Hello,

We sell low-priced toys through supermarkets and online, and we'd like you to design a remote control dancing robot for children over three. It should look like an armoured humanoid. We expect to sell 100,000 a year. It is a cheap product and cost matters in every piece.

On a table or smooth floor it must slide forward at 0.12 m/s or more, turn and spin on the spot both ways, and dance with steps in which legs and arms swing. It also sings and flashes. Children will pose it: they must be able to lift each arm to shoulder height and turn the head at least 25 degrees each way, without harming what moves the arms.

The infrared handset is a separate job. It sends on a 38 kHz carrier. The child usually stands over the toy, so it must still receive from 40 degrees above level in front.

Standing with its feet together, it has to fit a space 260 mm high, 210 mm wide and 100 mm deep. It may weigh up to 450 g with cells. It runs on three AA alkaline cells (IEC LR6, 4.5 V) and should draw about 3 W in play. If it is left switched on for a week, it should still dance.

It must meet ASTM F963 and EN 62115. For this age that means a twist of 0.45 N m on the head or a leg, a pull of 67 N on a fist and a push of 133 N on the head, each for ten seconds. The cells must be reachable only with a tool, and the fastener must stay with the toy when undone.

Please send us your proposal with a clear list of anything that still needs testing.

Kind regards,
Product buying, toys

## Design

**What the brief comes down to**

- Spinning both ways needs two drives that can run against each other.
- At 450 g each boot carries 0.45 × 9.81 / 2 = 2.2 N. With a grip of 1, a 20 mm tyre slips at 2.2 N × 10 mm = 0.022 N m, so a drive never needs more.
- The handling loads are far larger than the driving loads, and they size the joints.

**Design decisions**

1. **Two motors, and the floor makes the dance.** Each boot has one driven wheel and one idler. Driven together, the boots slide; driven against each other, they spin the robot. Short alternate pulses put one boot ahead, and the legs follow.
   - A third motor for the stride would add about 17 g, another driver and another gear train, only to step without rolling.
   - One motor with a reversing clutch steers to one side only.
   - The price of my choice is an open-loop stride: after a turn the legs stay apart until the next pulses.

2. **Legs as parallelograms.** With a plain pivot at hip and ankle the body would fold. A bar in each leg, 15 mm behind the 68 mm hip-to-ankle line, keeps the sole flat and the torso upright. The body's weight falls between the pivots and takes up their play. Each hip swings 8 degrees each way, which moves a boot 68 × sin 8° = 9.5 mm. A rocker in the pelvis sends one leg back as the other goes forward.

3. **Gearing.** A size 130 motor (25 mm long, 20.1 × 15.1 mm) lies across each boot. Three stages of 10 to 28 teeth and one of 10 to 25 give 2.8³ × 2.5 = 54.9 to 1.
   - Speed: 7,500 / 54.9 = 137 rpm, which is 0.143 m/s on a 20 mm tyre.
   - Torque: 0.0007 × 54.9 × 0.65 = 0.025 N m rated, above the 0.022 at which the tyre slips.
   - Without the last stage the robot would run at 0.36 m/s, and the timed pulses for a 9.5 mm step would be too short to control well.
   - At the driver's current limit the output is 0.039 N m, or 6.3 N at the output gear's 6.25 mm pitch radius. Module 0.5 acetal teeth 2.3 mm wide carry that at about 18 MPa (form factor 0.3), against a yield of about 60.

4. **Hips.** A 10 mm journal on each thigh turns in an acetal plate trapped between the torso halves. One steel axle, 5 × 50 mm, runs through both journals into both thighs and takes sideways bending. The plate's curved blade, 14.4 mm from the axis, is also the stop. A twist of 0.45 N m puts 0.45 / 0.0144 = 31 N on it.

5. **Arms that swing and can be posed.** A rod from each hip lever works a 7.5 mm crank at the shoulder, so the arm swings against its leg. The arm grips the crank's shaft only through an O-ring.
   - I estimate 0.07 N m of friction. An outstretched arm needs about 0.036 kg × 9.81 × 0.05 m = 0.018, so it stays where it is put. A child's hand slips the ring, and the rod sees only about 0.07 / 0.0075 = 9 N.
   - A rigid joint would send the whole hand load into the rod.
   - A 67 N pull at the fist acts 50 mm outside the chest: 3.35 N m. On the 11 mm shaft with its 6.4 mm bore that is 29 MPa. An 8 mm shaft with a 3.2 mm bore would see 68 MPa, too much for acetal. An outward pull, 74 mm below the shaft, is worse: 4.96 N m, or 43 MPa on the shaft as drawn.

6. **Head.** A hollow neck turns in a collar between the torso halves, held by an O-ring of its own. A lug stops it at 30 degrees each way, so the wires never wind up. The infrared receiver stands on long leads just behind the visor, because further back the brow would shade it. There it sees about 45 degrees up.

7. **Cells and supply.** The boots are full of gears, so the cells stand side by side in the back. The bay is 44.2 × 56.5 mm.
   - The door hooks in at the top and takes one screw. A nylon washer on the screw's plain neck keeps it in the door.
   - The driver holds each motor to 0.36 A. The controller stops a blocked one after a second and puts the driver to sleep after two idle minutes.
   - The supply plug is 4.65 mm thick and a motor socket's mouth is 3.4 mm, so the cells can't be plugged onto the motor outputs.

8. **Shells.** At 100,000 a year, injection moulding gives armour, bosses and seats in one shot. Sculpted walls are 1.25 mm, and 1.5 mm at fittings. Head, torso and arms part into front and back; legs and boots part into inner and outer. The halves then close round the joints, which need few fasteners of their own.

**How the pieces are made**

- Shells, fists, trims, drive wheels and hip levers: moulded ABS; shells, fists and trims have draft in the pull direction.
- Visor and chest window: moulded tinted polycarbonate.
- Gears, gear cases, idlers, bars, plates, rods, cranks and rocker: moulded acetal, because they slide. Compound and output gears are gated in a 0.5 mm pocket, so no gate stub rubs.
- Tyres: moulded TPE, stretched over a bead.
- Wheel axles: cold-headed steel with a collar and knurls.
- Cell contacts: stamped, nickel-plated steel with coiled springs.
- Main board and head board: FR4, with their parts soldered on.
- Bought: motors, speaker, switch, receiver, connectors, O-rings, grommet, nylon washer, cells, plain pins and 35 tapping screws.

**Wires**

- Two run up each leg and through a window in the thigh that passes their plug.
- Five pass the neck in a slit grommet.
- The supply leads have a loop, so the back can lie beside the robot while they are plugged in.

**Order of assembly**

1. Put the gear frame on the motor, then press on the pinion; once pressed, it clears the frame's hole by only 0.02 mm a side.
2. Lay in pins, axle and gears, screw on the cover, and press on the wheel.
3. Close each boot round drive, idler and leg bar.
4. Fit hip plate and lever to the inner leg half, lay in the boot, and close the leg. Add crank and rod, then join both legs on the hip axle.
5. Glue visor and mouth guard into the head's front, then close the head round board, speaker and ear caps.
6. Fit window, buckle, main board and rocker to the torso front, and contacts and switch to the back. Lay legs and head in the front, plug in the leads, and screw on the back.
7. Close the arms round fists and shoulder shafts. Fit cells and door, then test. The two motor plugs are alike; the test shows a swap.

For service, the torso back comes off with five screws.

**Check against the brief**

- Size: met, about 230 × 188 × 90 mm with feet together, within 260 × 210 × 100.
- Mass: the budget is 350 g with cells, but estimates limb by limb add up to nearer 400 g. Both are under 450; to be weighed.
- Speed: met by calculation at 4.5 V, 0.143 m/s; it falls as the cells run down, to 0.12 at about 6 × (6,290 + 1,875) / 12,500 = 3.9 V (the motor idles at 12,500 rpm on 6 V, and the load costs it 1,875), which used cells drop below. The end of their life is to be tested, and the last stage geared faster if that is too slow. Spin both ways: to be tested, since the idlers must slide sideways.
- Dance steps: to be tested, since the stride depends on how the tyres grip the floor.
- Song and light: the speaker is drawn in the back of the head; the lamps behind visor and chest window, the controller and its song aren't in the model yet and must be added. Loudness to be tested.
- Arms to shoulder height: met, the shoulder has no stop. That the ring slips before the rod is harmed rests on my friction estimate and is to be tested. Head: met, 30 degrees.
- Reception: met by geometry, about 45 degrees against 40, with a 38 kHz receiver; range through the tinted visor to be tested.
- Power: 0.7 A × 4.5 V = 3.15 W on fresh cells, 5% over "about 3 W"; the 0.7 A is an estimate, to be measured.
- A week switched on: to be tested. I estimate 0.4 mA asleep, or 0.4 × 168 = 67 mAh.
- Cell access by tool, captive screw: met, the 4 mm washer can't pass the door's 2.5 mm hole.
- Twist of 0.45 N m: to be tested at neck and hip.
- Pull of 67 N on a fist: to be tested, and my main doubt. With ABS at 21 MPa, an allowance for lasting load, I estimate only 56 N. For ten seconds ABS bears roughly twice that. Before release the shoulder's seats and webs must be worked out at that strength, for the outward pull too, and thickened if they fall short.
- Push of 133 N on the head: to be tested; the collar's margin is uncertain and must be worked out before its tool is cut.
- The rest of ASTM F963 and EN 62115: to be tested.
- Cost: not costed; pieces, tools and assembly must be priced next.

Still open for the tools: the gates of battery door and chest window lie in gaps of 0.15 and 0.1 mm and must be trimmed flush; steep shut-offs in the torso and outer leg tools will wear and need more angle or replaceable inserts; the shells and gear cases keep some sharp inside corners, which concentrate stress and must be rounded.

design.py (build123d, millimetres) builds the pieces and their assembly, and ends with product, the parts list, where each made piece names the folder of its shop programs. Its other words: bodies: what moves as one, the first standing still; joins: how the copies of a body hold; joints: a tree, each at 0 in the pose drawn; flexible: thin and springy; stops: copies that meet at the end of a range; loops: pins that close a linkage; couples: gears, screws, belts and cables; rolls: how it runs on the floor; cables: drawn only; order: each copy with the way it comes from, and how far; show: about six seconds of the product at work; set: formed after fitting; along: threaded on before the wire is fixed; yearly: how many are made in a year; spec: the ratings, loads, sizes and flows of such a product; drives: what moves each axis; tools: tool points with their payload. Part 1 of 3:

FILE: design.py
"""Q9 infrared dancing robot: moulded shells over two driven boots, with linked legs and arms."""

import math
from bisect import bisect
from collections import namedtuple
from functools import cache
from itertools import accumulate, pairwise

from build123d import *


# Every shell lies on its parting plane, outside up: y is the height above the floor, and x runs to the robot's
# left (head, torso, arms) or aft (legs, boots). Rows are (y, x0, x1, height, fullness). ON marks a point on a curve.
ON = "on a curve"
WALL, RIB = 1.5, 1.1
SKIN = 1.25  # of the sculpted shells
DRAFT = 1.5
PIN_DRAFT = 0.8
UNDER = 1  # sculpted bodies start this far behind their parting plane
FAR = 42  # beyond every shell
PLAY = 0.15  # a side, between moulded pieces that move
RUN, CLOSE = 0.2, 0.15  # across a pivot of the linkage, and one that keeps the body upright
LEAN = 0.1  # draft on the walls of a half-round groove
SEAT = 0.1  # a side, round a trim in its pocket
LINE_W, LINE_DEEP = 0.7, 0.35  # panel lines

# Axes
LEG_X, BOOT_X = 30, 34.5  # parting planes of leg and boot
LEG_Y = -11  # hip and ankle stand one above the other
HIP_Z, ANKLE_Z, SHOULDER_Z = 96, 28, 161
HIP_SWING, NECK_TURN = 8, 30  # each way
ARM_POSE = 2  # the arms hang this far back
BAR_OFFSET = 15  # short side of the leg's parallelogram: the body's weight bears between its pivots and closes their play

# Tapping screws ST2.2 and their bosses
SCREW_D, SCREW_L, SCREW_HEAD, SCREW_HEAD_H = 2.2, 6.5, 4.2, 1.8
PILOT, CLEAR, BOSS, SOCKET, TUBE = 1.75, 2.5, 4.4, 4.6, 7.2
RECESS = 4.8
SPIGOT, SCREW_SEAT = 1.2, 2.5  # a boss enters the other half; the head bears above the parting
PEG, PEG_L = 2.2, 2


def centred(rows):
    return [(y, -half, half, high, full) for y, half, high, full in rows]


def deepened(rows, heights):
    return [(*row[:3], high, row[4]) for row, high in zip(rows, heights)]


def flipped(points):
    return [(-p[0], *p[1:]) for p in reversed(points)]


def both(points):
    """A whole symmetric outline from its half at +x."""
    return points + [p for p in flipped(points) if p[0]]


def sides(x, y):
    return [(x, y), (-x, y)]


def box(x0, x1, y0, y1):
    return [(x0, y0), (x1, y0), (x1, y1), (x0, y1)]


# Head
FACE = centred([(179.6, 12, 14, 2), (182, 15, 21, 2), (190, 17.5, 28, 1.9), (200, 20, 30, 1.9), (212, 20.5, 30, 1.9)])
SKULL = [(*row[:3], high, 2.3) for row, high in zip(FACE, (10, 15, 20, 22, 22))]
HELMET = centred([(203, 19.5, 28, 1.9), (209, 23.5, 31.5, 1.9), (217, 20, 25, 2), (223, 14, 17.5, 2), (226.5, 7.5, 9.5, 2), (227.6, 2.5, 3, 2)])
HELMET_BACK = deepened(HELMET, (21, 24.5, 22, 16.5, 9.5, 3))
CREST = centred([(203, 17, 29.5, 1.6), (206.5, 21, 35, 1.6), (210, 24, 33, 1.7), (217, 21.5, 26.4, 1.9), (223, 16, 19.2, 2), (227.4, 8.8, 10.6, 2), (229, 2.5, 3, 2)])
CREST_BACK = deepened(CREST, (22, 24.5, 26, 23.4, 18, 10.6, 3))
BROW = both([(0, 203.6), (15, 206.4), (20, 208), (30, 207), (30, 235), (0, 235)])
NAPE = box(-30, 30, 208.4, 235)
CREST_BAND = both([(0, 203.4), (6.4, 208.6), (8.2, 215, ON), (10.4, 220.5, ON), (12.4, 226), (12.4, 236), (0, 236)])
NAPE_BAND = box(-12.4, 12.4, 210, 236)
CREST_RIDGE = both([(0, 216), (2.4, 216.6), (4.4, 221), (4.4, 237), (0, 237)])
VISOR = both([(0, 190.4), (6, 191.3), (11, 192.6), (14, 198), (15.6, 199.4), (16.8, 208), (12, 207), (6, 205), (0, 203.6)])
FACE_POCKET = both([(0, 174), (11, 174), (11.8, 185), (12.3, 192.8), (14.6, 197.6), (16, 199.2), (17.1, 208.2), (12, 207.1), (6, 205.1), (0, 203.7)])
FACE_SEAT = 11.5
CHEEK_W, CHEEK_H = 1.5, 0.7  # the rim beside visor and mouth guard
CHEEK_TIP = [(188, 19.4), (192.6, 20), (197.4, 18.4), (199.4, 15.9), (208, 14.5)]  # from the side: beside the visor the rim ends in a land of 0.6
VISOR_SUNK = 1.2
MOUTH = both([(0, 175.4), (5, 175.8), (10.8, 179.6), (11.6, 185), (12.1, 192.6), (6, 191.1), (0, 190.2)])
MUZZLE = centred([(173, 19, 29, 1.6), (183, 19.5, 31, 1.6), (196, 19, 30.4, 1.6)])
MUZZLE_BAND, MUZZLE_STEP = both([(0, 188), (6, 188.7), (14, 190.4), (14, 195), (0, 195)]), 0.35
CHIN = centred([(174, 14, 18.5, 1.7), (179, 18.5, 26.5, 1.7), (185, 24, 34.5, 1.7), (197, 27, 40, 1.7)])
EAR_Y, EAR_R, EAR_X = 196.8, 12.3, 27.4
ARCH_R, ARCH_X, ARCH_FRONT, ARCH_BACK = 17.2, 26, 209.4, 200
EAR_CAP_D, EAR_FLANGE, EAR_FLANGE_T, EAR_CAP_H, EAR_DOME_D, EAR_DOME_H = 15, 17.6, 1.2, 4.2, 11.6, 1.8
PANE = 1.3
RING_D, RING_W, RING_H, RING_PITCH = 3, 0.5, 0.35, 3.7  # the pattern on both windows, raised on their outer faces
VISOR_RINGS = [(RING_PITCH * k, y + 0.8 * abs(k)) for k in range(-3, 4) for y in (193.4, 197.1, 200.8) if abs(k) < 3 or y > 197]
HEAD_SCREWS = sides(8.5, 219)
SPEAKER_Y, SPEAKER_SEAT, SPEAKER_D, SPEAKER_H, SPEAKER_PADS = 199.5, 12.5, 28, 5, 8.9
SOUND_HOLE, SOUND_PITCH = 2.2, 3.4  # a third of the cone lies open
HEAD_BOARD_Y, HEAD_BOARD_Z, HEAD_BOARD_W, HEAD_BOARD_H = 194, 1.5, 24, 18
HEAD_BOARD_SCREWS = sides(8.6, 188)
NECK_PADS, SPEAKER_PADS_AT = [(3 * k, -1.6) for k in range(-2, 3)], sides(9.4, 6.4)  # wire holes in the head board
BOARD_T, BOARD_HOLE = 1.6, 2.5
RECEIVER_AT, RECEIVER_OUT = (0, 7.2), 19  # its bent leads hold it just behind the visor, where it sees 45 degrees up past the brow
RECEIVER_W, RECEIVER_H, RECEIVER_T, RECEIVER_LENS, RECEIVER_PITCH = 5, 7, 2.8, 4, 2.54  # Vishay TSOP38238

# Neck: a hollow post with an O-ring for friction
NECK_D, NECK_BORE, NECK_FLANGE, NECK_RING = 13.2, 8.4, 15.6, 11
NECK_FOOT, COLLAR_LOW, COLLAR_TOP, NECK_RING_Y = 173.4, 175.2, 178.8, 177
LUG_R, LUG_W = 9.6, 2.4
COLLAR_BRACE = [(8, 175.3), (27.4, 172.6), (27.4, 174), (8, 176.7)]  # from the neck's seat to the shoulder's
CORD, GROOVE_W = 1.5, 1.9  # O-rings: squeezed 17% and greased at the neck, 23% and dry at the shoulders
GROMMET_TOP, GROMMET_L, GROMMET_BORE, GROMMET_SLIT = 181.8, 6, 2.4, 0.1  # opens to take the five wires, and grips them

# Torso
CHEST = centred([(110.5, 27, 23.5, 3), (122, 26.5, 23, 3), (131, 27, 24, 2.8), (138, 29.8, 26, 2.7), (145, 34.2, 27.6, 2.6), (155, 39.5, 28.5, 2.6), (165, 41, 27, 2.6), (174, 38, 21, 2.5), (180, 31, 11.5, 2.3), (182, 23.5, 6, 2.2)])
BACK = deepened(CHEST, (16.5, 16.3, 16.8, 18, 19.5, 20.5, 20.5, 17.5, 11, 6))
CHEST_X = 35
PELVIS = centred([(81, 13.8, 15, 5), (84, 13.8, 21.5, 5), (90, 13.8, 26, 5), (98, 13.8, 28, 5), (113.4, 13.8, 27.5, 5)])
PELVIS_LINE = [(5.6, 83.6), (15, 84.6)]
PELVIS_BACK = deepened(PELVIS, (10, 13.5, 15.4, 15.8, 15.8))
BELT = centred([(101, 30, 29, 2.8), (112, 30, 28.5, 2.8), (122, 28.5, 26.5, 2.8)])
BELT_BACK = deepened(BELT, (17.4, 17.4, 17.2))
BELT_BAND = both([(0, 103.4), (9, 103.4), (13.5, 106), (18, 108.8), (28, 110.2), (34, 110.2), (34, 119), (27, 118.8), (21, 116.4), (11.5, 113.8), (0, 113.8)])
BELT_STEP = [(7, 112), (33, 112), (33, 123), (19.2, 122.2), (18, 118.2), (7, 117.8)]
GROIN = centred([(80.5, 15, 18, 2.4), (83.5, 15.5, 24, 2.4), (90, 16, 28.5, 2.4), (98, 17, 30.5, 2.4), (108, 18, 31.5, 2.4), (114, 18, 31.5, 2.4), (121.3, 17, 28, 2.4)])
GROIN_PLATE = both([(0, 78), (4.4, 78), (5.4, 84), (7.3, 92), (9, 102), (8.5, 108.3), (11.5, 113.5), (8, 121), (8, 124), (0, 124)])
BUCKLE = both([(0, 95), (4.2, 97.6), (5.4, 102, ON), (6, 108), (4.2, 113.2), (0, 114.3)])
BUCKLE_DOME = centred([(92, 7, 30, 2), (98, 9, 32.4, 2), (107, 11, 34, 2), (113, 10, 33, 2), (117, 8, 31, 2)])
BUCKLE_SEAT = 27.4
BELLY = both([(0, 119), (5.2, 119), (6, 124.2), (9.7, 125.7), (9.3, 130.4), (6.7, 134), (0, 134)])
RIBS = [(1, [(7.3, 134.2), (17, 130.5, ON), (26, 127.2, ON), (36, 126), (36, 136), (21, 141.4), (8, 141)]),
        (1.9, [(10.7, 138), (19.7, 133.6, ON), (26, 130.2, ON), (37, 128.6), (37, 137), (21.4, 142), (11, 143)]),
        (2.8, [(20, 139.8), (25.3, 134.8, ON), (29, 132, ON), (38, 130), (38, 137.6), (29, 141.6, ON), (23.1, 144.6)])]
BIB = centred([(130, 25, 28, 2.4), (139, 29, 36.5, 2.4), (150, 33, 36.5, 2.4), (163, 35, 33, 2.4), (173, 35.5, 27, 2.4), (180.5, 34, 17, 2.4), (184, 29, 7, 2.4)])
BIB_BACK = deepened(BIB, (16, 18, 20, 21, 20, 14.5, 7))
BIB_FOOT = [(0, 132), (8, 134.2, ON), (16.5, 139.3, ON), (22, 146.4, ON), (25, 155.3, ON), (27, 165.7, ON), (28, 175, ON), (28.4, 188)]
BIB_TOP = [(0, 139.6), (7, 140.4, ON), (13, 143.6, ON), (16.8, 149, ON), (19, 156.4, ON), (20.6, 166, ON), (22, 175, ON), (23, 188)]
BIB_BEVEL = (23, 38)
STRAP = box(-29, 29, 175, 189)
SCOOP = [(0, 164.4), (8.5, 166, ON), (14.2, 170.4, ON), (18.6, 176, ON), (21.2, 180.4, ON), (23, 190)]
COLLAR = centred([(160, 26.5, 25.5, 2), (167, 25.5, 21, 2), (173, 25, 14, 2), (176, 24.5, 10.6, 2), (COLLAR_TOP, 24, 9.4, 2)])
COLLAR_TAB, COLLAR_TAB_Z = box(-4.3, 4.3, 163.6, 169), 26.2
WINDOW = [(0, 142.4), (7.9, 143.2, ON), (13.3, 146.6, ON), (16.2, 152, ON), (17.3, 159, ON), (17.7, 167.2), (15.2, 168.2), (11.6, 165, ON), (6.4, 162.8, ON), (0, 162.1)]
WINDOW_SEAT, WINDOW_PROUD = 25, 0.6
WINDOW_RINGS = [(RING_PITCH * (k - (count - 1) / 2), 145.8 + 3.4 * row) for row, count in enumerate((5, 6, 7, 8, 7)) for k in range(count)] + sides(13.4, 162.6)
TORSO_SCREWS = [*sides(28.6, 173.6), *sides(28.6, 147), (0, 84.8)]
MAIN_BOARD_Y, MAIN_BOARD_Z, MAIN_BOARD_W, MAIN_BOARD_H = 151, 15.5, 44, 30
MAIN_BOARD_SCREWS = sides(19, MAIN_BOARD_Y)
Series = namedtuple("Series", "pitch ends wide high off plug_out")  # a socket; ends: its length beyond the outer pins; off: its middle from their row
PH = Series(2, 3.9, 4.5, 6, -0.55, 2)  # JST PH, for motors and head
XH = Series(2.5, 4.9, 5.75, 7, -0.53, 2.8)  # JST XH, for the supply alone: its plug is too thick for any PH socket
SOCKETS = {"head": (0, 11, 5, PH, 0), "supply": (-9, 4, 2, XH, 0), "left": (-4.5, -11, 2, PH, 0), "right": (4.5, -11, 2, PH, 0)}  # x, y on the board, ways, series, turn

# Bay for three AA cells (IEC LR6), its door, contacts and switch
CELL_D, CELL_L, CELL_PIP, CELL_PIP_D = 14.3, 50.3, 1.2, 5.1
CELL_PITCH, CELL_Z = 14.7, 8.6
BAY_LOW, BAY_HIGH, BAY_X, BAY_WALL = 114, 170.5, 22.1, 1.3
DOOR_SEAT, DOOR_IN, DOOR_T, DOOR_SLIDE = 9.4, 7.6, 1.3, 2
DOOR_SCREW, DOOR_TAB_W = (0, 110.4), 14
CAPTIVE_L, CAPTIVE_THREAD, CAPTIVE_NECK = 13, 4.8, 1.6  # the door's screw stays with the door (ASTM F963, EN 62115)
RETAINER_D, RETAINER_BORE, RETAINER_T = 4, 1.55, 0.4  # grips the screw's neck above the thread, and rises with it in the well
WELL_FLOOR, WELL_W = 9.4, 4.4
CONTACT_T, CONTACT_H, CONTACT_EDGE, CONTACT_TAG = 0.5, 11, 6.4, 3.2
BRIDGE_TAG_L, TERMINAL_TAG_L, TAG_RADIUS = 3.6, 5, 0.3  # the tags are bent over behind the floor
SPRING_D, SPRING_WIRE, SPRING_FREE = 5, 0.5, 8.5
SPRING_L = BAY_HIGH - BAY_LOW - 2 * CONTACT_T - CELL_L
SWITCH_Y, SWITCH_TOP, SWITCH_WALL = 101.2, 14.8, 1.2
SWITCH_L, SWITCH_W, SWITCH_H, SWITCH_PITCH, SWITCH_PIN_L = 12.7, 6.9, 8, 4.7, 3.2
SWITCH_LEVER, SWITCH_LEVER_W, SWITCH_TRAVEL, SWITCH_OUT = 4, 3, 4, 4

# Linkage, measured from the middle of the robot
ROD_T, ROD_W, EYE_D, ROD_PIN, ROD_KNEE = 3, 3.4, 7, 4, 5  # the rod slants outward between its knees
LEVER_X, LEVER_T, LEVER_R, LEVER_HUB, BALL_D, BALL_NECK = 5.6, 3.6, 10.5, 13.4, 6, 4.6
PLATE_X, PLATE_T, PLATE_H, PLATE_FRONT, PLATE_AFT, PLATE_HUB, PLATE_LEAD = 9.4, 2.5, 17, 4, 18.6, 13.6, 0.7
THIGH_X = 14.4  # the thigh's thrust face
HIP_D, HIP_FLAT, HIP_AXLE_D, HIP_AXLE_L = 10, 4.3, 5, 50  # one steel axle runs into both thighs and takes what bends them sideways
BAR_X, BAR_T, BAR_PIN, BAR_FOOT_PIN, BAR_RIM = 27.5, 3, 4, 5, 1.4
BAR_EDGE = [(-2.8, 0), (-7.5, 14), (-13, 32), (-13, 48), (-8, 59), (-2.6, 68), (2.4, 68), (2.4, 59), (-2.2, 52), (-2.2, 34), (3, 25), (3, 0)]  # from its foot; it swerves through the knee
BAR_GUIDE_Y = 61
BLADE_R, BLADE_ARC, BLADE_W, BLADE_WALL = 14.4, 10, 6.2, 1.7  # the hip plate's blade carries the leg bar and is the hip's stop
SLOT_LAND, SLOT_LAND_Z, SLOT_LAND_DRAFT = box(4.4, 12, 93, 106), 6.2, 30  # blunts the aft edge of the blade's slot in the thigh
WIRE_WAY, WIRE_WAY_W, WIRE_WAY_H = (-3.4, 84.6), 6.4, 5  # in the thigh; it passes a JST PH two-way plug
ROCKER_T, ROCKER_REACH, ROCKER_POST, ROCKER_PRONG, ROCKER_TIP = 3.4, 8.8, 6.4, 4.5, 2.2  # with the levers it bears 67 N that bend both legs the same way
CRANK_R, CRANK_X, CRANK_T, CRANK_W, CRANK_FLAT = 7.5, 19.6, 3.5, 7.6, 1.6  # the flat clears the bay
SHAFT_D, SHAFT_BORE, SHAFT_TIP, SHAFT_TIP_BORE, SHAFT_RING = 11, 6.4, 8, 3.2, 6  # the O-ring sits at the tip, where the shaft hardly bends
SHAFT_COLLAR, SHAFT_COLLAR_X, SHAFT_FLANGE, SHAFT_FLANGE_T = 13.6, 31, 10.6, 1.5
SHOULDER_SEAT_X, SHOULDER_SEAT_W, SHOULDER_SEAT_H = 23.6, 2.2, 16
SHOULDER_RING_X, RING_SEAT_W = 49, 4
SHOULDER_WEB = 6.1  # webs above and below the shaft join its seats into a box

# Arm
ARM_X = 35.4
SHOULDER = [(x, -top, -low, high, full) for x, low, top, high, full in
            [(ARM_X, 142.5, 180, 19.5, 2.3), (45, 142.5, 183, 20.5, 2.3), (56, 143, 182, 19.5, 2.3), (65, 145, 177, 15.5, 2.3), (70, 149, 168, 10, 2.2), (72.4, 153, 162, 4.5, 2)]]
CAP_AT, CAP_TILT = (ARM_X, 168.6), 13
SLEEVE = [(30, 134), (39.4, 134), (44.4, 145, ON), (47.6, 156, ON), (50.4, 164, ON), (54.6, 167.4), (63, 162, ON), (76, 155.6), (80, 178.9), (30, 167.35)]  # closed round the upper arm, without an undercut
SHOULDER_PLATE = [(36.4, 155.6), (43.2, 164), (41, 168.2), (36.4, 167.6)]
SLEEVE_RIM = [(37.2, 134.4), (39.5, 134.1), (44.5, 145, ON), (47.7, 156, ON), (50.5, 164, ON), (54.6, 167.3), (57, 167.4), (56, 169.6), (53, 169), (48.4, 165, ON), (45.4, 156.4, ON), (42.2, 145.6, ON)]
SHOULDER_BAND = [(55.6, 167.6), (63.4, 162.6, ON), (77, 156.2), (77, 161), (66, 168.2, ON), (58.6, 172.6)]
CAP = centred([(-4, 17, 10.6, 2.2), (9, 20, 11.8, 2.2), (20, 18.5, 10.4, 2.2), (27.5, 13, 7, 2.2), (31.6, 6, 3, 2)])
CAP_RIDGE = box(-8, 8, -6, 26)
CAP_FLANK = [(17.4, 6), (24, 6), (24, 27), (10.6, 27), (13.6, 17, ON)]
CAP_PEGS, CAP_PEG, CAP_PEG_L = [(0, 8), (0, 21)], 3.6, 2.6
UPPER_ARM = [(117, 56, 78, 10, 2), (126, 55, 74.5, 9.5, 2), (136, 53.5, 70.5, 8.8, 2), (144, 48.5, 67.5, 10.5, 2), (152, 41.5, 65.5, 13.5, 2), (160, 41, 65, 15, 2), (168, 43, 62, 12, 2)]
ELBOW_BAND = [(49, 120), (71.6, 120), (71.6, 139.4), (64.7, 135, ON), (57.3, 132.4, ON), (49, 131.4)]
FOREARM = [(97, 55, 91.5, 15.6, 2.2), (103, 54, 92, 16.4, 2.2), (112, 52, 90.5, 16.5, 2.2), (122, 51, 86.5, 14, 2.2), (130, 51.5, 81.5, 11.5, 2.1), (138, 52.5, 76, 9.5, 2), (148, 55, 72.5, 7.5, 2)]
ELBOW_GUARD = [(45, 96), (98, 105.4), (98, 152), (67.6, 152), (69.8, 139, ON), (69.4, 130.2, ON), (66.2, 124.8, ON), (61.6, 123.6, ON), (56, 126.4, ON), (45, 133)]
ELBOW_HOLLOW = 141  # above it the guard is solid
FOREARM_BAND = [(72.8, 104), (82.4, 105), (82.6, 116, ON), (84.2, 122.4, ON), (87, 125), (94, 125.4), (94, 136), (77, 135.6), (76, 131.5), (77.5, 123), (75.6, 118.1), (72, 117.4), (70.7, 110)]
FOREARM_LINE = [(66.4, 123), (72.6, 116.6)]
CUFF = [(94, 55.5, 91.5, 14.5, 2.2), (97.5, 53, 94, 17, 2.2), (105, 52.5, 95, 18.4, 2.2)]
CUFF_AT, CUFF_TILT = (73, 100), 10
WRIST_W, WRIST_H, WRIST_WALL, WRIST_FLANGE, WRIST_FLANGE_T = 18, 7, 1.9, 2, 2.2
ARM_SCREWS = [(58, 158), (72, 112)]
ARM_PEGS = [(62.5, 134)]
FIST = [(65, 76, 81.5, 3.5, 2.2), (67, 72.5, 86, 8, 2.3), (72, 72.5, 90.5, 12, 2.5), (80, 76.5, 93.5, 15, 2.6), (87, 74.5, 92.5, 14.6, 2.6), (92, 64, 91.5, 14, 2.6), (100, 60, 89, 12.5, 2.5)]
THUMB = [(72.5, 64, 69, 2.6, 2), (75, 61.5, 70, 4.6, 2.2), (82, 58.5, 68, 6.2, 2.3), (89, 58.5, 70, 8.6, 2.4), (98, 60.5, 75.5, 10.5, 2.4)]
FIST_GUARD = [(74, 99), (80.5, 90.4), (83.1, 84.4), (97, 83), (97, 102)]
FINGER_LINES = [[(75, 81), (96, 78)], [(57, 82), (71.4, 81.2)]]
FIST_LINE = [(96, 92), (88, 91.6), (87, 90.4), (87.4, 87.6), (88.4, 86.8), (96, 85.8)]
FIST_PEGS = [(82, 74), (85, 87)]

# Leg
THIGH = [(76, -17, 5, 7, 3), (80, -21, 8, 10, 3), (90, -23.5, 9.4, 11.5, 2.8), (99, -23.5, 9, 10, 2.6), (104.6, -19, 5, 5.5, 2.4), (107.2, -12, -2, 2.5, 2.2)]
THIGH_INNER = deepened(THIGH, (10.5, 13.5, 15.3, 15.3, 13, 9))
SHIN = [(10, -34, 26, 30.6, 2.7), (20, -32.5, 25, 29.2, 2.7), (31, -29, 22.5, 25.8, 2.6), (42, -24, 17.5, 21.2, 2.4), (55, -18.4, 10.5, 15, 2.3), (66, -16, 4.5, 10.2, 2.3), (78, -16, 4, 8.4, 2.5)]
SHIN_INNER = deepened(SHIN, (21, 20, 18.5, 17, 14.2, 11.4, 10.2))
SKIRT = [(-40, 35.4), (-28, 31), (-20.5, 24.4), (-8, 12.6), (4, 13.6), (9, 19.6), (11.6, 28.6), (20, 37), (32, 39), (32, 90), (-40, 90)]
SHIN_STEP = [(-38, 36.2), (-27.6, 31.6), (-20.1, 24.9), (-9.4, 14.8), (-9.8, 31.8, ON), (-13.1, 40.3, ON), (-17.6, 47.4, ON), (-26, 54), (-38, 54)]
SHIN_BAND = [(-39, 35.3), (-27.9, 31.2), (-20.4, 24.6), (-12, 16.8), (-10.9, 29.9), (-15.8, 33.6, ON), (-21, 37.4, ON), (-30, 41), (-39, 41)]
SHIN_PLATE, SHIN_PLATE_W = [(-41, 35.9), (-28, 31.1), (-24, 27.8), (-19, 44), (-41, 44)], 8.4
SHIN_PLATE_CORNER = 1.8
CALF_PLATE, CALF_PLATE_W = [(14, 37), (30, 37), (30, 55), (6, 55)], 7
KNEE_PAD = [(-0.5, [(-19.8, 77), (-21.2, 66), (-19, 63.6), (-13, 62.6), (-8, 66), (-8, 77)]),
            (6, [(-19, 76.8), (-20.4, 66), (-18.2, 63.8), (-13, 62.8), (-8.2, 66.1), (-8.2, 76.8)]),
            (11, [(-12.6, 74), (-15.8, 66.4), (-15, 64.4), (-13, 63.4), (-10.6, 66.6), (-11, 74)])]
KNEE_HOLLOW = box(-15, -10.6, 65.8, 73.6)
SHIN_PAD = [(-0.5, [(-21.8, 67.4), (-23, 61), (-22, 49.4), (-18, 49.8), (-14, 61), (-15, 67.4)]),
            (3.4, [(-21.6, 67.2), (-22.8, 61), (-21.8, 49.7), (-18.2, 50), (-14.2, 61), (-15.2, 67.2)]),
            (6.2, [(-19, 63.8), (-19.6, 61), (-19, 57), (-17.6, 57.2), (-16, 61), (-17, 63.8)])]
SHIN_PAD_HOLLOW = [(-20, 66.6), (-21.4, 61), (-20.5, 51), (-12, 51), (-12, 66.6)]
KNEE, KNEE_D, KNEE_OUT, KNEE_IN, KNEE_TEETH = (-5.6, 72.4), 12.6, 12.6, 15, 12
FIN = [(11, -8.5, 4.5, 31.6), (24, -8, 5.5, 30.6), (35, -6.5, 5.5, 27.6), (50, -5.5, 1, 20.4), (67, -7, -3.5, 11.4)]  # y, x0, x1, height
FIN_WALL = 2.6
LOUVRE_FRAME = [(-4.6, 15.2), (1.8, 15.6), (4, 18.6), (4, 32.4), (2.6, 34), (-3.8, 34), (-5.2, 32.4), (-6.6, 18.6)]
LOUVRES, LOUVRE_LOW, LOUVRE_PITCH, LOUVRE_DEEP = 4, 20, 3.4, 1.3
THIGH_LINES = [[(-21, 105.6), (-14.2, 102), (-12.9, 97), (-14.9, 89.3), (-26, 88.3)], [(-26, 85.3), (-13.2, 86.1), (-11.4, 95.7), (-9.6, 97.3), (-3, 97), (-1, 88), (12, 87)]]
THIGH_INNER_LINES = [[(-26, 85.3), (12, 87)]]
SHIN_INNER_LINES = [[(-12.4, 42.2), (-4.2, 40.3), (4.5, 41.4), (20, 46)], [(-10, 27.2), (-2, 26.1), (8.2, 28.4), (11, 30)]]
LEG_SCREWS = [(-19.4, 38.2), (LEG_Y, 85)]
LEG_PEGS = [(10.6, 44), (-6, 102.6)]
ANKLE_D, ANKLE_PAD, ANKLE_PAD_D, ANKLE_DEEP = 5, 17.6, 8, 3.4

# Boot
BOOT = [(1.5, -46.4, 42.4, 23, 3.5), (5, -46, 42.4, 23, 3.5), (13, -42.6, 40.4, 22.2, 3.2), (19.5, -37.6, 36, 20.6, 2.8), (26, -29, 28, 17.4, 2.6), (30.5, -19.5, 19.5, 13.8, 2.5), (33, -12.5, 11, 9.5, 2.3)]
BOOT_RIM = [(-50, 4.4), (-14.4, 4.7), (1.5, 8.3), (18, 4.4), (48, 4.4), (48, 15.7), (-9.5, 15.7), (-13.9, 12.6), (-31.4, 13), (-33.6, 15.5), (-50, 15)]
BOOT_LINES = [[(-50, 11), (-35.3, 11.6), (-33.2, 9.2), (-12.7, 8.7), (-9, 11.9), (23, 11.5), (48, 11.5)]]
HEEL_LINES = [[(18, 25), (22, 17)], [(23, 25), (27, 17)], [(-12.6, 17.2), (-14.8, 14)]]
ARCH_LINES = [[(-14.4, 4.2), (-14.8, 2.2)], [(18, 3.9), (18.4, 2.2)]]
TOE_SCREW, HEEL_SCREW = (-42.4, 5.8), (37.2, 6.9)

# Foot drive, across the boot
MODULE, PINION_Z, WHEEL_Z, OUTPUT_Z, SHIFT, BACKLASH = 0.5, 10, 28, 25, 0.3, 0.05
PINION_TIP, WHEEL_TIP = -0.07, 0.05  # added to the teeth: contact ratio 1.35, and over 1 with the centres 0.17 further apart
RATIO = (WHEEL_Z / PINION_Z) ** 3 * OUTPUT_Z / PINION_Z
MESH, LAST_MESH = MODULE * (PINION_Z + WHEEL_Z) / 2 + BACKLASH, MODULE * (PINION_Z + OUTPUT_Z) / 2 + BACKLASH
GEAR_T, GEAR_PINION_T, GEAR_STEP, OUTPUT_T = 1.8, 2.8, 2.5, 2.3
TYRE_D, WHEEL_D, WHEEL_W, IDLER_D, IDLER_W = 20, 16, 5, 12, 8
MOTOR_AT, AXLE_AT, IDLER_AT = (9, 12.3), (-26, TYRE_D / 2), (27, IDLER_D / 2)
MOTOR_D, MOTOR_FLATS, MOTOR_L, MOTOR_CAP, MOTOR_TABS, MOTOR_BOSS, MOTOR_BOSS_H, MOTOR_SHAFT_L = 20.1, 15.1, 25, 5, 3, 6.1, 1.6, 9  # size 130 (FA-130)
MOTOR_REAR_BOSS, MOTOR_REAR_BOSS_H, SOLDER_ROOM = 10, 2.3, 1.4
MOTOR_TABS_X = (-6.6, 6.6)
PIN_D, RUN_D, GEAR_PIN_L, IDLER_PIN_L = 2, 2.2, 10, 16
PIN_FLOAT = 0.35  # more than a pin's length strays
CASE_LOW, MOTOR_FACE, CASE_SPLIT, CASE_TOP, CASE_WALL, SLEEVE_END = 3.6, 8.5, 10.7, 17, 1.1, -0.5
CASE_SPIGOT = 2.6  # the cover's bosses enter the boot
CASE_SCREWS = [(-3.8, 23.2), (21.5, 20.5)]
CORED = 19.4  # how deep the boot's bosses are cored
AXLE_L, AXLE_COLLAR, AXLE_COLLAR_H = 17.5, 3.2, 0.8  # the gear is pressed up to the collar; the wheel comes flush with one end, on an anvil under the other
GRIP = 0.03  # interference of a hub on its shaft; the knurl, which stands 0.15 higher, is drawn smooth
WASHER_HEAD, WIDE_WASHER_HEAD = 6.5, 8
BEAD, STRETCH = 0.5, 0.6  # keep the tyre on its wheel
PINION_AT, PINION_L = 11.1, 4.4
GATE_R, GATE_D, GATE_STUB, GATE_POCKET, GATE_SUNK = 3.6, 1.2, 0.45, 3.2, 0.5  # a gear's gate lies in a pocket, so that its stub stays under the face
PINION_RELIEF, PINION_RELIEF_DEEP = 4.6, 0.4  # in the cover, for the stub of the pinion's gate


def meeting(a, to_a, b, to_b):
    """The upper of the two points that lie to_a from a and to_b from b."""
    apart = math.dist(a, b)
    turn = math.atan2(b[1] - a[1], b[0] - a[0]) - math.acos((to_a ** 2 + apart ** 2 - to_b ** 2) / (2 * to_a * apart))
    return a[0] + to_a * math.cos(turn), a[1] + to_a * math.sin(turn)


GEARS_AT = [(MOTOR_AT[0] - k * MESH, MOTOR_AT[1]) for k in (1, 2)]
GEARS_AT.append(meeting(GEARS_AT[1], MESH, AXLE_AT, LAST_MESH))
GEARS_Z = [CASE_SPLIT + 0.2 - k * GEAR_STEP for k in range(3)]
GEAR_PINS_Z = [MOTOR_FACE + 0.8, CASE_LOW + 2.4, CASE_LOW + 0.8]
AXLE_SEAT = WHEEL_W / 2 + GEARS_Z[-1]  # from the wheel's end to the gear
ANKLE, BAR_FOOT = (LEG_Y, ANKLE_Z), (LEG_Y + BAR_OFFSET, ANKLE_Z)
HIP = (LEG_Y, HIP_Z)
DOOR_TOP = CELL_Z + DOOR_IN
SHAFT_STEP, SHAFT_END = (SHOULDER_RING_X + way * (RING_SEAT_W / 2 + PLAY + LEAN) for way in (-1, 1))
ROD_X, ROD_HEAD_X = LEVER_X - PLAY - ROD_T, CRANK_X - PLAY - ROD_T
PLATE_END = THIGH_X - 2 * PLAY
AXLE_FLOOR = LEG_X - HIP_AXLE_L / 2 - 0.5  # of the hip axle's bore


# ---------------------------------------------------------------- ways of shaping

UP = (Align.CENTER, Align.CENTER, Align.MIN)
CUT, KEEP = Mode.SUBTRACT, Mode.INTERSECT


def slope(degrees):
    return math.tan(math.radians(degrees))


def eased(rows):
    """A curve through the rows that never overshoots them: a function of 0 to 1, and its length."""
    steps = [math.hypot(b[0] - a[0], max(abs(q - p) for p, q in zip(a[1:4], b[1:4]))) for a, b in pairwise(rows)]
    rates = [[(q - p) / h for p, q in zip(a, b)] for (a, b), h in zip(pairwise(rows), steps)]
    turns = [rates[0], *([2 * p * q / (p + q) if p * q > 0 else 0 for p, q in zip(a, b)] for a, b in pairwise(rates)), rates[-1]]
    run = [0, *accumulate(steps)]

    def row(share):
        k = min(max(bisect(run, share * run[-1]) - 1, 0), len(steps) - 1)
        h = steps[k]
        t = (share * run[-1] - run[k]) / h
        return [(1 + 2 * t) * (1 - t) ** 2 * a + t * (1 - t) ** 2 * h * p + t * t * (3 - 2 * t) * b + t * t * (t - 1) * h * q
                for a, b, p, q in zip(rows[k], rows[k + 1], turns[k], turns[k + 1])]

    return row, run[-1]


def on_row(row, turn):
    """The point of a row's half section at turn, which runs from 0 to 1."""
    y, x0, x1, high, full = row
    half, high = (x1 - x0) / 2, high + UNDER
    c, s = math.cos(math.pi * turn), math.sin(math.pi * turn)
    reach = (abs(c) ** full + abs(s) ** full) ** (-1 / full)
    return Vector((x0 + x1) / 2 + (half - slope(DRAFT) * high * reach * s) * reach * c, y, high * reach * s - UNDER)


def hull(rows, grow=0, start=None, end=None, turn=0, about=(0, 0)):
    """Half a sculpted body, lofted along y through rows (fullness 2 is an ellipse, 5 nearly square).
    grow offsets its surface, start and end shorten it, and turn swings it about a point of the parting plane."""
    row, length = eased(rows)
    heights = [row(k / 400)[0] for k in range(401)]
    ends = [0, 1]
    for i, y in enumerate((start, end)):
        if y is not None:
            k = min(max(bisect(heights, y), 1), 400)
            ends[i] = (k - 1 + (y - heights[k - 1]) / (heights[k] - heights[k - 1])) / 400
    count = min(max(round(length * (ends[1] - ends[0]) / 3), 5), 24)
    grid = []
    for i in range(count + 1):
        share = ends[0] + (ends[1] - ends[0]) * i / count
        here, before, after = row(share), row(share - 0.5 / count), row(share + 0.5 / count)
        line = []
        for t in (j / 18 for j in range(19)):
            normal = (on_row(after, t) - on_row(before, t)).cross(on_row(here, min(t + 0.02, 1)) - on_row(here, max(t - 0.02, 0)))
            line.append(on_row(here, t) + normal.normalized() * grow)
        line[0].Z = line[-1].Z = -UNDER
        if i in (0, count):  # flat ends, with draft
            level = sum(p.Y for p in line) / len(line)
            line = [Vector(p.X, level + p.Z * slope(DRAFT) * (-1 if i else 1), p.Z) for p in line]
        grid.append(line)
    sheet = Face.make_surface_from_array_of_points(grid, tol=0.04, min_deg=3)
    first, *rims, last = sorted(sheet.edges(), key=lambda e: (e @ 0).Y + (e @ 1).Y)
    chords = [Edge.make_line(e @ 0, e @ 1) for e in (first, last)]
    solid = Solid(Shell([sheet, Face(Wire([first, chords[0]])), Face(Wire([last, chords[1]])), Face(Wire([*rims, *chords]))])).fix()
    return solid.rotate(Axis((*about, 0), (0, 0, 1)), turn) if turn else solid


def outline(points, z=0, grow=0):
    """A closed wire through the points, grown outward."""
    flat = [Vector(*p[:2]) for p in points]
    way = math.copysign(1, sum(a.cross(b).Z for a, b in zip(flat, flat[1:] + flat[:1])))
    moved = []
    for before, here, after in zip(flat[-1:] + flat[:-1], flat, flat[1:] + flat[:1]):
        a, b = ((q - p).normalized().cross(Vector(0, 0, way)) for p, q in ((before, here), (here, after)))
        moved.append(here + (a + b) * (grow / (1 + a.dot(b))) + Vector(0, 0, z))
    straight = lambda k: (flat[k] - flat[k - 1]).cross(flat[(k + 1) % len(flat)] - flat[k]).length < 1e-6
    corners = [k for k, p in enumerate(points) if len(p) == 2 and not straight(k)]
    runs = [(moved * 2)[i:j + 1] for i, j in pairwise([*corners, corners[0] + len(points)])]
    curved = [any(len(p) > 2 for p in (points * 2)[i:j]) for i, j in pairwise([*corners, corners[0] + len(points)])]
    return Wire([Edge.make_spline(run) if curve else Edge.make_line(run[0], run[-1]) for run, curve in zip(runs, curved)])


def rounded(points):
    """A symmetric outline whose curves run on through the centre line."""
    return [(*p[:2], ON) if p[0] == 0 else p for p in both(points)]


def stack(levels, grow=0):
    """A faceted body through outlines (z, points)."""
    return Solid.make_loft([outline(points, z, grow) for z, points in levels], ruled=True)


def prism(points, z0=-0.5, z1=FAR, grow=0, draft=DRAFT, true_at=None):
    """An outline drawn from z0 to z1, narrowing upward by draft; it has its true size at z0 or at true_at."""
    at = z0 if true_at is None else true_at
    return Solid.make_loft([outline(points, z, grow - (z - at) * slope(draft)) for z in (z0, z1)], ruled=True)


def pocket(points, z0, z1=FAR, grow=0):
    """The same, widening upward: a pocket seen from outside, or a rib or pad seen from inside."""
    return prism(points, z0, z1, grow, draft=-PIN_DRAFT)


def shared(body, *limits):
    with BuildPart() as part:
        add(body)
        add(limits, mode=KEEP)
    return part.part


def less(body, *tools):
    with BuildPart() as part:
        add(body)
        add(tools, mode=CUT)
    return part.part


def pair(solid):
    return [solid, solid.mirror(Plane.YZ)]


def panel_lines(rows, lines, high=0):
    """What is cut from a body to groove it along these lines."""
    strips = []
    for line in lines:
        flat = [Vector(p) for p in line]
        ways = [(b - a).normalized() for a, b in pairwise(flat)]
        across = [(a + b).cross(Vector(0, 0, 1)) * (LINE_W / 2 / (1 + a.dot(b))) for a, b in zip(ways[:1] + ways, ways + ways[-1:])]
        edge = [p + n for p, n in zip(flat, across)] + [p - n for p, n in zip(flat, across)][::-1]
        strips.append(pocket([(p.X, p.Y) for p in edge], -0.4, 30, grow=-0.08))
    return less(Compound(strips), hull(rows, high - LINE_DEEP))


def taper(d, z0, z1, draft=PIN_DRAFT, mode=Mode.ADD):
    """A round pin, boss or hole of d at z0, which widens toward z1."""
    wide = d + 2 * abs(z1 - z0) * slope(draft)
    with Locations((0, 0, min(z0, z1))):
        if draft:
            Cone(*((d / 2, wide / 2) if z1 > z0 else (wide / 2, d / 2)), abs(z1 - z0), rotation=(0, 0, 37), align=UP, mode=mode)
        else:
            Cylinder(d / 2, abs(z1 - z0), rotation=(0, 0, 37), align=UP, mode=mode)


def turned(profile, origin, way):
    """A profile (along, radius) revolved about a line in the parting plane."""
    along = Vector(way).normalized()
    face = Face(Wire.make_polygon([Vector(origin) + along * a - Vector(0, 0, r) for a, r in profile]))
    return Solid.revolve(face, 360, Axis(origin, way))


def barrel(d, a0, a1, origin, way):
    return turned([(a0, 0), (a0, d / 2), (a1, d / 2), (a1, 0)], origin, way)


def nut_bosses(spots, deep):
    """In a room: bosses that the screws cut into, cored to these heights."""
    for spot, z in zip(spots, deep):
        with Locations(spot):
            taper(BOSS - 0.04, -SPIGOT - 1, FAR, mode=CUT)
            pilot(-0.5, z)


def screw_tubes(spots):
    """In a room: the tubes round the screw recesses, with sockets for the other half's bosses."""
    with Locations(*spots):
        taper(TUBE, -2, FAR, mode=CUT)
        taper(SOCKET, SPIGOT, -1.5)
        taper(CLEAR, 0, SCREW_SEAT + 0.3, draft=0)


def screw_recesses(spots):
    with Locations(*spots):
        taper(RECESS, SCREW_SEAT, FAR, mode=CUT)


def pilot(z0, z1, mode=Mode.ADD):
    """The hole that a tapping screw cuts into, from its mouth at z0."""
    taper(PILOT + 0.05, z0, z1, draft=-PIN_DRAFT, mode=mode)


def tie(spot, way, z=0.6):
    """In a room: a rib from a boss to the wall beside it."""
    (x, y), (dx, dy) = spot, way
    a, b = Vector(x, y) + Vector(dx, dy).normalized() * (PILOT / 2 + 0.5), Vector(x + dx, y + dy)
    across = Vector(dy, -dx).normalized() * RIB / 2
    add(pocket([(p.X, p.Y) for p in (a - across, b - across, b + across, a + across)], z, 30), mode=CUT)


def peg_posts(spots, socket=False):
    """In a room: posts that carry a locating peg, or take one."""
    with Locations(*spots):
        taper(PEG + 1.9 if socket else PEG + 0.6, -2, FAR, mode=CUT)
        if socket:
            taper(PEG - 0.1, 3 * PEG_L + 0.5, -1.5)


def shell(skin, room, screws=(), pegs=()):
    """A half shell: its skin less its room, with spigots and pegs that stand past the parting."""
    add(skin)
    add(room, mode=CUT)
    if screws or pegs:
        add(spigots(screws, pegs))


def spigots(screws, pegs):
    with BuildPart() as part:
        for spot in screws:
            with Locations(spot):
                taper(BOSS, 0, -SPIGOT, draft=-2)
                taper(PILOT + 0.04, 0, -SPIGOT, draft=3, mode=CUT)
        for spot in pegs:
            with Locations(spot):
                taper(PEG, 0, -PEG_L, draft=-2)
    return part.part


def trim_seat(points, seat):
    """In a room: the pocket's walls and ledge behind a window, and the opening in it."""
    add(pocket(points, seat - WALL, grow=WALL), mode=CUT)
    add(prism(points, seat - WALL - 0.5, seat + 0.5, grow=-WALL))


def mirrored(part):
    with BuildPart() as other:
        add(part)
        mirror(about=Plane.YZ, mode=Mode.REPLACE)
    return other.part


def ring_pattern(rows, grow, seat, spots):
    """Small raised rings on a window's face."""
    with BuildPart() as rings:
        with Locations(*spots):
            taper(RING_D, seat + 1, FAR, draft=0)
            taper(RING_D - 2 * RING_W, seat, FAR + 1, draft=0, mode=CUT)
        add(hull(rows, grow + RING_H), mode=KEEP)
    return rings.part

# ---------------------------------------------------------------- head

EAR = ((0, EAR_Y, 0), (1, 0, 0))
NECK = ((0, 0, 0), (0, 1, 0))

def head_fittings(arch_low):
    """Ear rings, the arches over them and the neck, alike on both halves."""
    arch = turned([(14, 0), (14, ARCH_R + 0.6), (ARCH_X - 3, ARCH_R), (ARCH_X, ARCH_R - 2.6), (ARCH_X + 0.4, 0)], *EAR)
    add(pair(shared(arch, prism(box(10, 30, arch_low, 220)))))
    with BuildPart() as ring:
        add(turned([(12, 0), (12, EAR_R + 0.4), (EAR_X - 0.6, EAR_R), (EAR_X + 0.2, 0)], *EAR))
        fillet(ring.edges().filter_by(GeomType.CIRCLE).sort_by(Axis.X)[-1], 4.4)
    add(pair(ring.part))
    low, high = NECK_RING_Y - GROOVE_W / 2, NECK_RING_Y + GROOVE_W / 2
    add(turned([(NECK_FOOT - 0.5, 0), (NECK_FOOT, NECK_FLANGE / 2), (NECK_FOOT + WALL, NECK_FLANGE / 2), (NECK_FOOT + WALL + LEAN, NECK_D / 2), (low - LEAN, NECK_D / 2),
                (low, NECK_RING / 2), (high, NECK_RING / 2), (high + LEAN, NECK_D / 2), (COLLAR_TOP + PLAY, NECK_D / 2), (COLLAR_TOP + PLAY + LEAN, NECK_FLANGE / 2),
                (FACE[0][0] + 1, NECK_FLANGE / 2), (FACE[0][0] + 1, 0)], *NECK))


def head_bores():
    """In a room: the ears' hollows with a groove for each cap's flange, and the neck's bore."""
    inner, flange = EAR_X - WALL - 0.3, EAR_FLANGE / 2 + SEAT
    groove = inner - EAR_FLANGE_T - SEAT
    add(pair(turned([(10, 0), (10, EAR_R - WALL), (groove - 1.5, EAR_R - WALL - 0.3), (groove - 1.2, EAR_CAP_D / 2), (groove - LEAN, EAR_CAP_D / 2), (groove, flange),
                     (inner, flange), (inner + LEAN, EAR_CAP_D / 2 + SEAT), (EAR_X + 1, EAR_CAP_D / 2 + SEAT), (EAR_X + 1, 0)], *EAR)))
    add(barrel(NECK_BORE, NECK_FOOT - 1, FACE[1][0] + 2, *NECK))


def cheek_lands():
    """What is cut from the rim's tip on both sides."""
    with BuildPart() as cut:
        with BuildSketch(Plane.YZ.offset(FACE_POCKET[1][0])):
            Polygon(*CHEEK_TIP, (CHEEK_TIP[-1][0], FAR), (CHEEK_TIP[0][0], FAR), align=None)
        extrude(amount=EAR_X)
    return pair(cut.part)


@cache
def head_front_skin():
    with BuildPart() as skin:
        add(hull(FACE))
        add(shared(hull(FACE, CHEEK_H, FACE[1][0], 207.4), prism(FACE_POCKET, grow=CHEEK_W, true_at=20)))
        add(cheek_lands(), mode=CUT)
        add(shared(hull(HELMET), prism(BROW, true_at=25)))
        add(shared(hull(CREST), prism(CREST_BAND, true_at=20)))
        add(shared(hull(CREST, 0.9), prism(CREST_RIDGE, true_at=15)))
        head_fittings(ARCH_FRONT)
        root = LUG_W / 2 + (LUG_R - NECK_D / 2) * slope(NECK_TURN)  # the lug's flanks lie flat on the neck's stops
        add(stack([(z, box(-half, half, NECK_FOOT + inset, NECK_FOOT + WALL - inset)) for z, half, inset in ((NECK_D / 2, root, 0.03), (LUG_R, LUG_W / 2, 0.07))]))
        add(pocket(FACE_POCKET, FACE_SEAT), mode=CUT)
        split(bisect_by=Plane.XY)
    return skin.part


@cache
def head_front_room():
    with BuildPart() as room:
        add(hull(FACE, -SKIN, start=FACE[0][0] + 0.6))
        add(shared(hull(HELMET, -SKIN), prism(BROW, grow=-WALL, true_at=25)))
        add(shared(hull(CREST, -SKIN), prism(CREST_BAND, grow=-WALL, true_at=20)))
        head_bores()
        add(pocket(FACE_POCKET, FACE_SEAT - WALL, grow=WALL), mode=CUT)
        add(prism(VISOR, FACE_SEAT - WALL - 0.5, FACE_SEAT + 0.5, grow=-WALL))
        nut_bosses(HEAD_SCREWS, (15, 15))
        with Locations(*HEAD_BOARD_SCREWS):
            taper(BOSS, HEAD_BOARD_Z + BOARD_T, FACE_SEAT, mode=CUT)
            pilot(HEAD_BOARD_Z, FACE_SEAT - WALL - 0.4)
    return room.part


def make_head_front():
    with BuildPart() as part:
        shell(head_front_skin(), head_front_room(), HEAD_SCREWS)
    return part.part


@cache
def head_back_skin():
    with BuildPart() as skin:
        add(hull(SKULL))
        add(shared(hull(HELMET_BACK), prism(NAPE)))
        add(shared(hull(CREST_BACK), prism(NAPE_BAND, true_at=20)))
        add(shared(hull(CREST_BACK, 0.9), prism(CREST_RIDGE, true_at=15)))
        head_fittings(ARCH_BACK)
        screw_recesses(HEAD_SCREWS)
        split(bisect_by=Plane.XY)
    return skin.part


@cache
def head_back_room():
    with BuildPart() as room:
        add(hull(SKULL, -SKIN, start=FACE[0][0] + 0.6))
        add(shared(hull(HELMET_BACK, -SKIN), prism(NAPE, grow=-WALL)))
        add(shared(hull(CREST_BACK, -SKIN), prism(NAPE_BAND, grow=-WALL, true_at=20)))
        head_bores()
        add(pair(shared(turned([(12, 0), (12, ARCH_R - 1.8), (ARCH_X - 4.4, ARCH_R - 1.8), (ARCH_X - 3, 0)], *EAR), prism(box(10, 30, ARCH_BACK + WALL, 220)))))
        with BuildPart(mode=CUT):  # the speaker's ring
            with Locations((0, SPEAKER_Y)):
                taper(SPEAKER_D + 3, SPEAKER_SEAT - 1.6, FAR)
                taper(SPEAKER_D + 0.3, SPEAKER_SEAT, 5, mode=CUT)
                taper(SPEAKER_D - 3.6, 5, FAR + 1, draft=-PIN_DRAFT, mode=CUT)
        with Locations((0, SPEAKER_Y)):
            for ring, count in enumerate((1, 6, 12)):
                with PolarLocations(ring * SOUND_PITCH, count):
                    taper(SOUND_HOLE, 28, SPEAKER_SEAT)
            with PolarLocations(3 * SOUND_PITCH, 14, start_angle=140, angular_range=280):  # the last ring stops short of the nape
                taper(SOUND_HOLE, 28, SPEAKER_SEAT)
        screw_tubes(HEAD_SCREWS)
    return room.part


def make_head_back():
    with BuildPart() as part:
        shell(head_back_skin(), head_back_room())
    return part.part


@cache
def visor_skin():
    with BuildPart() as skin:
        add(shared(hull(FACE, -VISOR_SUNK), prism(VISOR, FACE_SEAT, draft=PIN_DRAFT)))
        add(ring_pattern(FACE, -VISOR_SUNK, FACE_SEAT, VISOR_RINGS))
    return skin.part


@cache
def visor_room():
    return shared(hull(FACE, -VISOR_SUNK - PANE), prism(VISOR, FACE_SEAT - 1, grow=-PANE, draft=PIN_DRAFT))


def make_visor():
    with BuildPart() as part:
        shell(visor_skin(), visor_room())
    return part.part


@cache
def mouth_guard_skin():
    with BuildPart() as skin:
        add(shared(shared(hull(MUZZLE), hull(CHIN)), prism(MOUTH, FACE_SEAT, draft=PIN_DRAFT)))
        add(less(pocket(MUZZLE_BAND, FACE_SEAT), hull(MUZZLE, -MUZZLE_STEP)), mode=CUT)
    return skin.part


@cache
def mouth_guard_room():
    with BuildPart() as room:
        add(shared(shared(hull(MUZZLE, -WALL), hull(CHIN, -WALL)), prism(MOUTH, FACE_SEAT - 1, grow=-WALL, draft=PIN_DRAFT)))
        add(prism(box(-13, 13, 170, COLLAR_TOP + 0.4), FACE_SEAT - 1.5, FACE_SEAT + 4.3))  # clears the collar as the head turns or is lifted out
    return room.part


def make_mouth_guard():
    with BuildPart() as part:
        shell(mouth_guard_skin(), mouth_guard_room())
    return part.part


def make_ear_cap():
    r, dome, top = EAR_CAP_D / 2, EAR_DOME_D / 2, EAR_CAP_H
    with BuildPart() as cap:
        with BuildSketch(Plane.XZ):
            with BuildLine():
                Polyline((r - 1.5, top - 1.4), (r - 1.4, 0), (EAR_FLANGE / 2, 0), (EAR_FLANGE / 2, EAR_FLANGE_T), (r, EAR_FLANGE_T), (r - 0.05, top - 0.6),
                         (r - 0.6, top), (dome + 0.4, top), (dome + 0.3, top - 0.3), (dome, top - 0.3))
                TangentArc((0, top + EAR_DOME_H), (dome, top - 0.3), tangent=(1, 0))
                Line((0, top + EAR_DOME_H), (0, top + EAR_DOME_H - 1.4))
                TangentArc((0, top + EAR_DOME_H - 1.4), (r - 1.5, top - 1.4), tangent=(1, 0))
            make_face()
        revolve(axis=Axis.Z)
    return cap.part


# ---------------------------------------------------------------- torso

SHOULDER_AXIS = ((0, SHOULDER_Z, 0), (1, 0, 0))
FLANKS = box(-CHEST_X, CHEST_X, 70, 200)


def bib(grow=0):
    foot, top = rounded(BIB_FOOT), rounded(BIB_TOP)
    return Solid.make_loft([outline(foot, -0.5, grow + 0.6), outline(foot, BIB_BEVEL[0], grow), outline(top, BIB_BEVEL[1], grow)], ruled=True)


def shoulder_webs(x0, x1):
    return [pocket(box(x0, x1, y - RIB / 2, y + RIB / 2), -2, 30) for y in (SHOULDER_Z - SHOULDER_WEB, SHOULDER_Z + SHOULDER_WEB)]


def shoulder_seat(x0, x1, taller=0):
    return pocket(box(x0, x1, SHOULDER_Z - SHOULDER_SEAT_H / 2, SHOULDER_Z + SHOULDER_SEAT_H / 2 + taller), -2, 30)


def torso_seats(inboard):
    """In a room: the bearings of shoulders and neck. The inner shoulder seat starts at inboard."""
    for rib in (shoulder_seat(inboard, SHOULDER_SEAT_X + SHOULDER_SEAT_W), shoulder_seat(CHEST_X - SHOULDER_SEAT_W, CHEST_X), *shoulder_webs(SHOULDER_SEAT_X + 1, CHEST_X)):
        add(pair(rib), mode=CUT)
    for x, y in TORSO_SCREWS[:4]:
        tie((x, y), (0, SHOULDER_Z - y + math.copysign(SHOULDER_WEB, y - SHOULDER_Z)))
    near, far = SHAFT_COLLAR_X - PLAY, SHAFT_COLLAR_X + SHAFT_FLANGE_T + PLAY
    r, collar = (SHAFT_D + RUN) / 2, SHAFT_COLLAR / 2 + 2 * PLAY
    add(pair(turned([(SHOULDER_SEAT_X - 3 * LEAN, 0), (SHOULDER_SEAT_X - 2 * LEAN, r), (near - LEAN, r), (near, collar), (far, collar), (far + LEAN, r), (CHEST_X + 1, r), (CHEST_X + 1, 0)], *SHOULDER_AXIS)))
    add(pocket(box(-NECK_FLANGE / 2 - 1, NECK_FLANGE / 2 + 1, COLLAR_LOW, COLLAR_TOP + 1), -2, 30), mode=CUT)
    add(barrel(NECK_D + 2 * PLAY, COLLAR_LOW - 1, COLLAR_TOP + 1, *NECK))


def under_ribs(rows):
    """The room that keeps the wall even under the top rib."""
    high, points = RIBS[-1]
    return shared(hull(rows, high - WALL - 0.4, 123, 150), *pair(prism(points, grow=-WALL, true_at=15)))


def hip_seats(reach):
    """In a room: rails with a slot for each hip plate, flared at its mouth, and a web under the lowest screw."""
    for y in (HIP_Z - PLATE_H / 2, HIP_Z + PLATE_H / 2):
        add(pair(pocket(box(PLATE_X - 1.3, THIGH_X + 0.8, y - 1.4, y + 1.4), -2, 30)), mode=CUT)
    slot = box(PLATE_X, PLATE_X + PLATE_T, HIP_Z - PLATE_H / 2, HIP_Z + PLATE_H / 2)
    add(pair(prism(slot, -0.8, reach + SEAT, grow=0.04, draft=0.5, true_at=reach)))
    add(pair(prism(slot, -0.2, 1.2, grow=0.3, draft=12, true_at=0)))
    add(pocket(box(-BOSS / 2 + 0.4, BOSS / 2 - 0.4, PELVIS[0][0], TORSO_SCREWS[-1][1]), -2), mode=CUT)


def pelvis_notch(y0, y1, deep, x0=PLATE_X + 1):
    """In a room: a notch in both sides of the pelvis, open to the parting."""
    add(pair(prism(box(x0, THIGH_X + 1, y0, y1), -0.7, deep, draft=PIN_DRAFT, true_at=deep)))


@cache
def torso_front_skin():
    with BuildPart() as skin:
        add(shared(hull(CHEST), prism(FLANKS, draft=PIN_DRAFT)))
        for high, points in RIBS:
            add(shared(hull(CHEST, high, 123, 150), *pair(prism(points, true_at=15))))
        add(shared(hull(CHEST, 0.7, 116, 138), prism(BELLY, true_at=23)))
        add(shared(hull(CHEST, 0.9, None, 127), *pair(prism(BELT_STEP, true_at=18))))
        add(shared(hull(BIB), bib()))
        add(pocket(rounded(SCOOP), -2), mode=CUT)
        add(hull(COLLAR))
        add(prism(COLLAR_TAB, 15, COLLAR_TAB_Z, draft=4, true_at=COLLAR_TAB_Z))
        add(less(hull(PELVIS), panel_lines(PELVIS, [PELVIS_LINE, flipped(PELVIS_LINE)])))
        add(shared(hull(BELT), prism(BELT_BAND, draft=PIN_DRAFT, true_at=10)))
        add(shared(hull(GROIN), prism(GROIN_PLATE, true_at=29)))
        add(pocket(rounded(WINDOW), WINDOW_SEAT, grow=SEAT), mode=CUT)
        add(pocket(BUCKLE, BUCKLE_SEAT, grow=SEAT), mode=CUT)
        split(bisect_by=Plane.XY)
    return skin.part


@cache
def torso_front_room():
    with BuildPart() as room:
        add(shared(hull(CHEST, -SKIN, start=CHEST[0][0] + 0.9), prism(FLANKS, grow=-WALL, draft=PIN_DRAFT)))
        add(shared(hull(BIB, -SKIN), bib(-WALL - 0.2)))
        add(under_ribs(CHEST))
        add(pocket(rounded(SCOOP), -2, grow=WALL), mode=CUT)
        add(hull(COLLAR, -SKIN, end=COLLAR_TOP - WALL + 0.3))
        add(hull(PELVIS, -SKIN, start=PELVIS[0][0] + 0.9, end=PELVIS[-1][0] - 0.1))
        add(shared(hull(BELT, -WALL - 0.1), prism(BELT_BAND, grow=-WALL, draft=PIN_DRAFT, true_at=10)))
        add(shared(hull(GROIN, -WALL, start=86.4, end=GROIN[-1][0] - 1), prism(GROIN_PLATE, grow=-WALL, true_at=29)))
        add(prism(COLLAR_TAB, -0.8, COLLAR_TAB_Z - WALL, grow=-WALL, true_at=COLLAR_TAB_Z))
        trim_seat(rounded(WINDOW), WINDOW_SEAT)
        add(pocket(BUCKLE, BUCKLE_SEAT - WALL, grow=WALL), mode=CUT)
        torso_seats(SHOULDER_SEAT_X)
        stop = LUG_R * math.sin(math.radians(NECK_TURN)) + LUG_W / 2 * math.cos(math.radians(NECK_TURN))
        add(pair(pocket(box(stop + 0.05, stop + 2.4, NECK_FOOT - 0.4, COLLAR_TOP), NECK_FLANGE / 2 - 2.2)), mode=CUT)
        add(pair(pocket(COLLAR_BRACE, -2, 30)), mode=CUT)
        hip_seats(PLATE_FRONT - LEG_Y)
        hub = PLATE_HUB / 2 + PLAY
        pelvis_notch(HIP_Z - hub, HIP_Z + hub, -LEG_Y + 0.3)
        add(pair(barrel(2 * hub, PLATE_X + 1, THIGH_X + 1, (0, HIP_Z, -LEG_Y), (1, 0, 0))))
        pelvis_notch(WIRE_WAY[1] - 0.6, HIP_Z, WIRE_WAY_W / 2 - WIRE_WAY[0], PLATE_X - 2)
        nut_bosses(TORSO_SCREWS, (11, 11, 13, 13, 14))
        with Locations(*MAIN_BOARD_SCREWS):
            taper(BOSS, MAIN_BOARD_Z + BOARD_T, FAR, mode=CUT)
            pilot(MAIN_BOARD_Z, WINDOW_SEAT - WALL - 0.2)
        with Locations((0, HIP_Z)):  # the rocker's post
            middle = LEVER_R - LEG_Y
            taper(ROCKER_POST + 1.6, middle + ROCKER_T / 2 + PLAY, FAR, mode=CUT)
            taper(ROCKER_POST, middle - ROCKER_T / 2 - PLAY, middle + ROCKER_T, draft=0, mode=CUT)
            pilot(middle - ROCKER_T, BUCKLE_SEAT - 1.1)
    return room.part


def make_torso_front():
    with BuildPart() as part:
        shell(torso_front_skin(), torso_front_room(), TORSO_SCREWS)
    return part.part
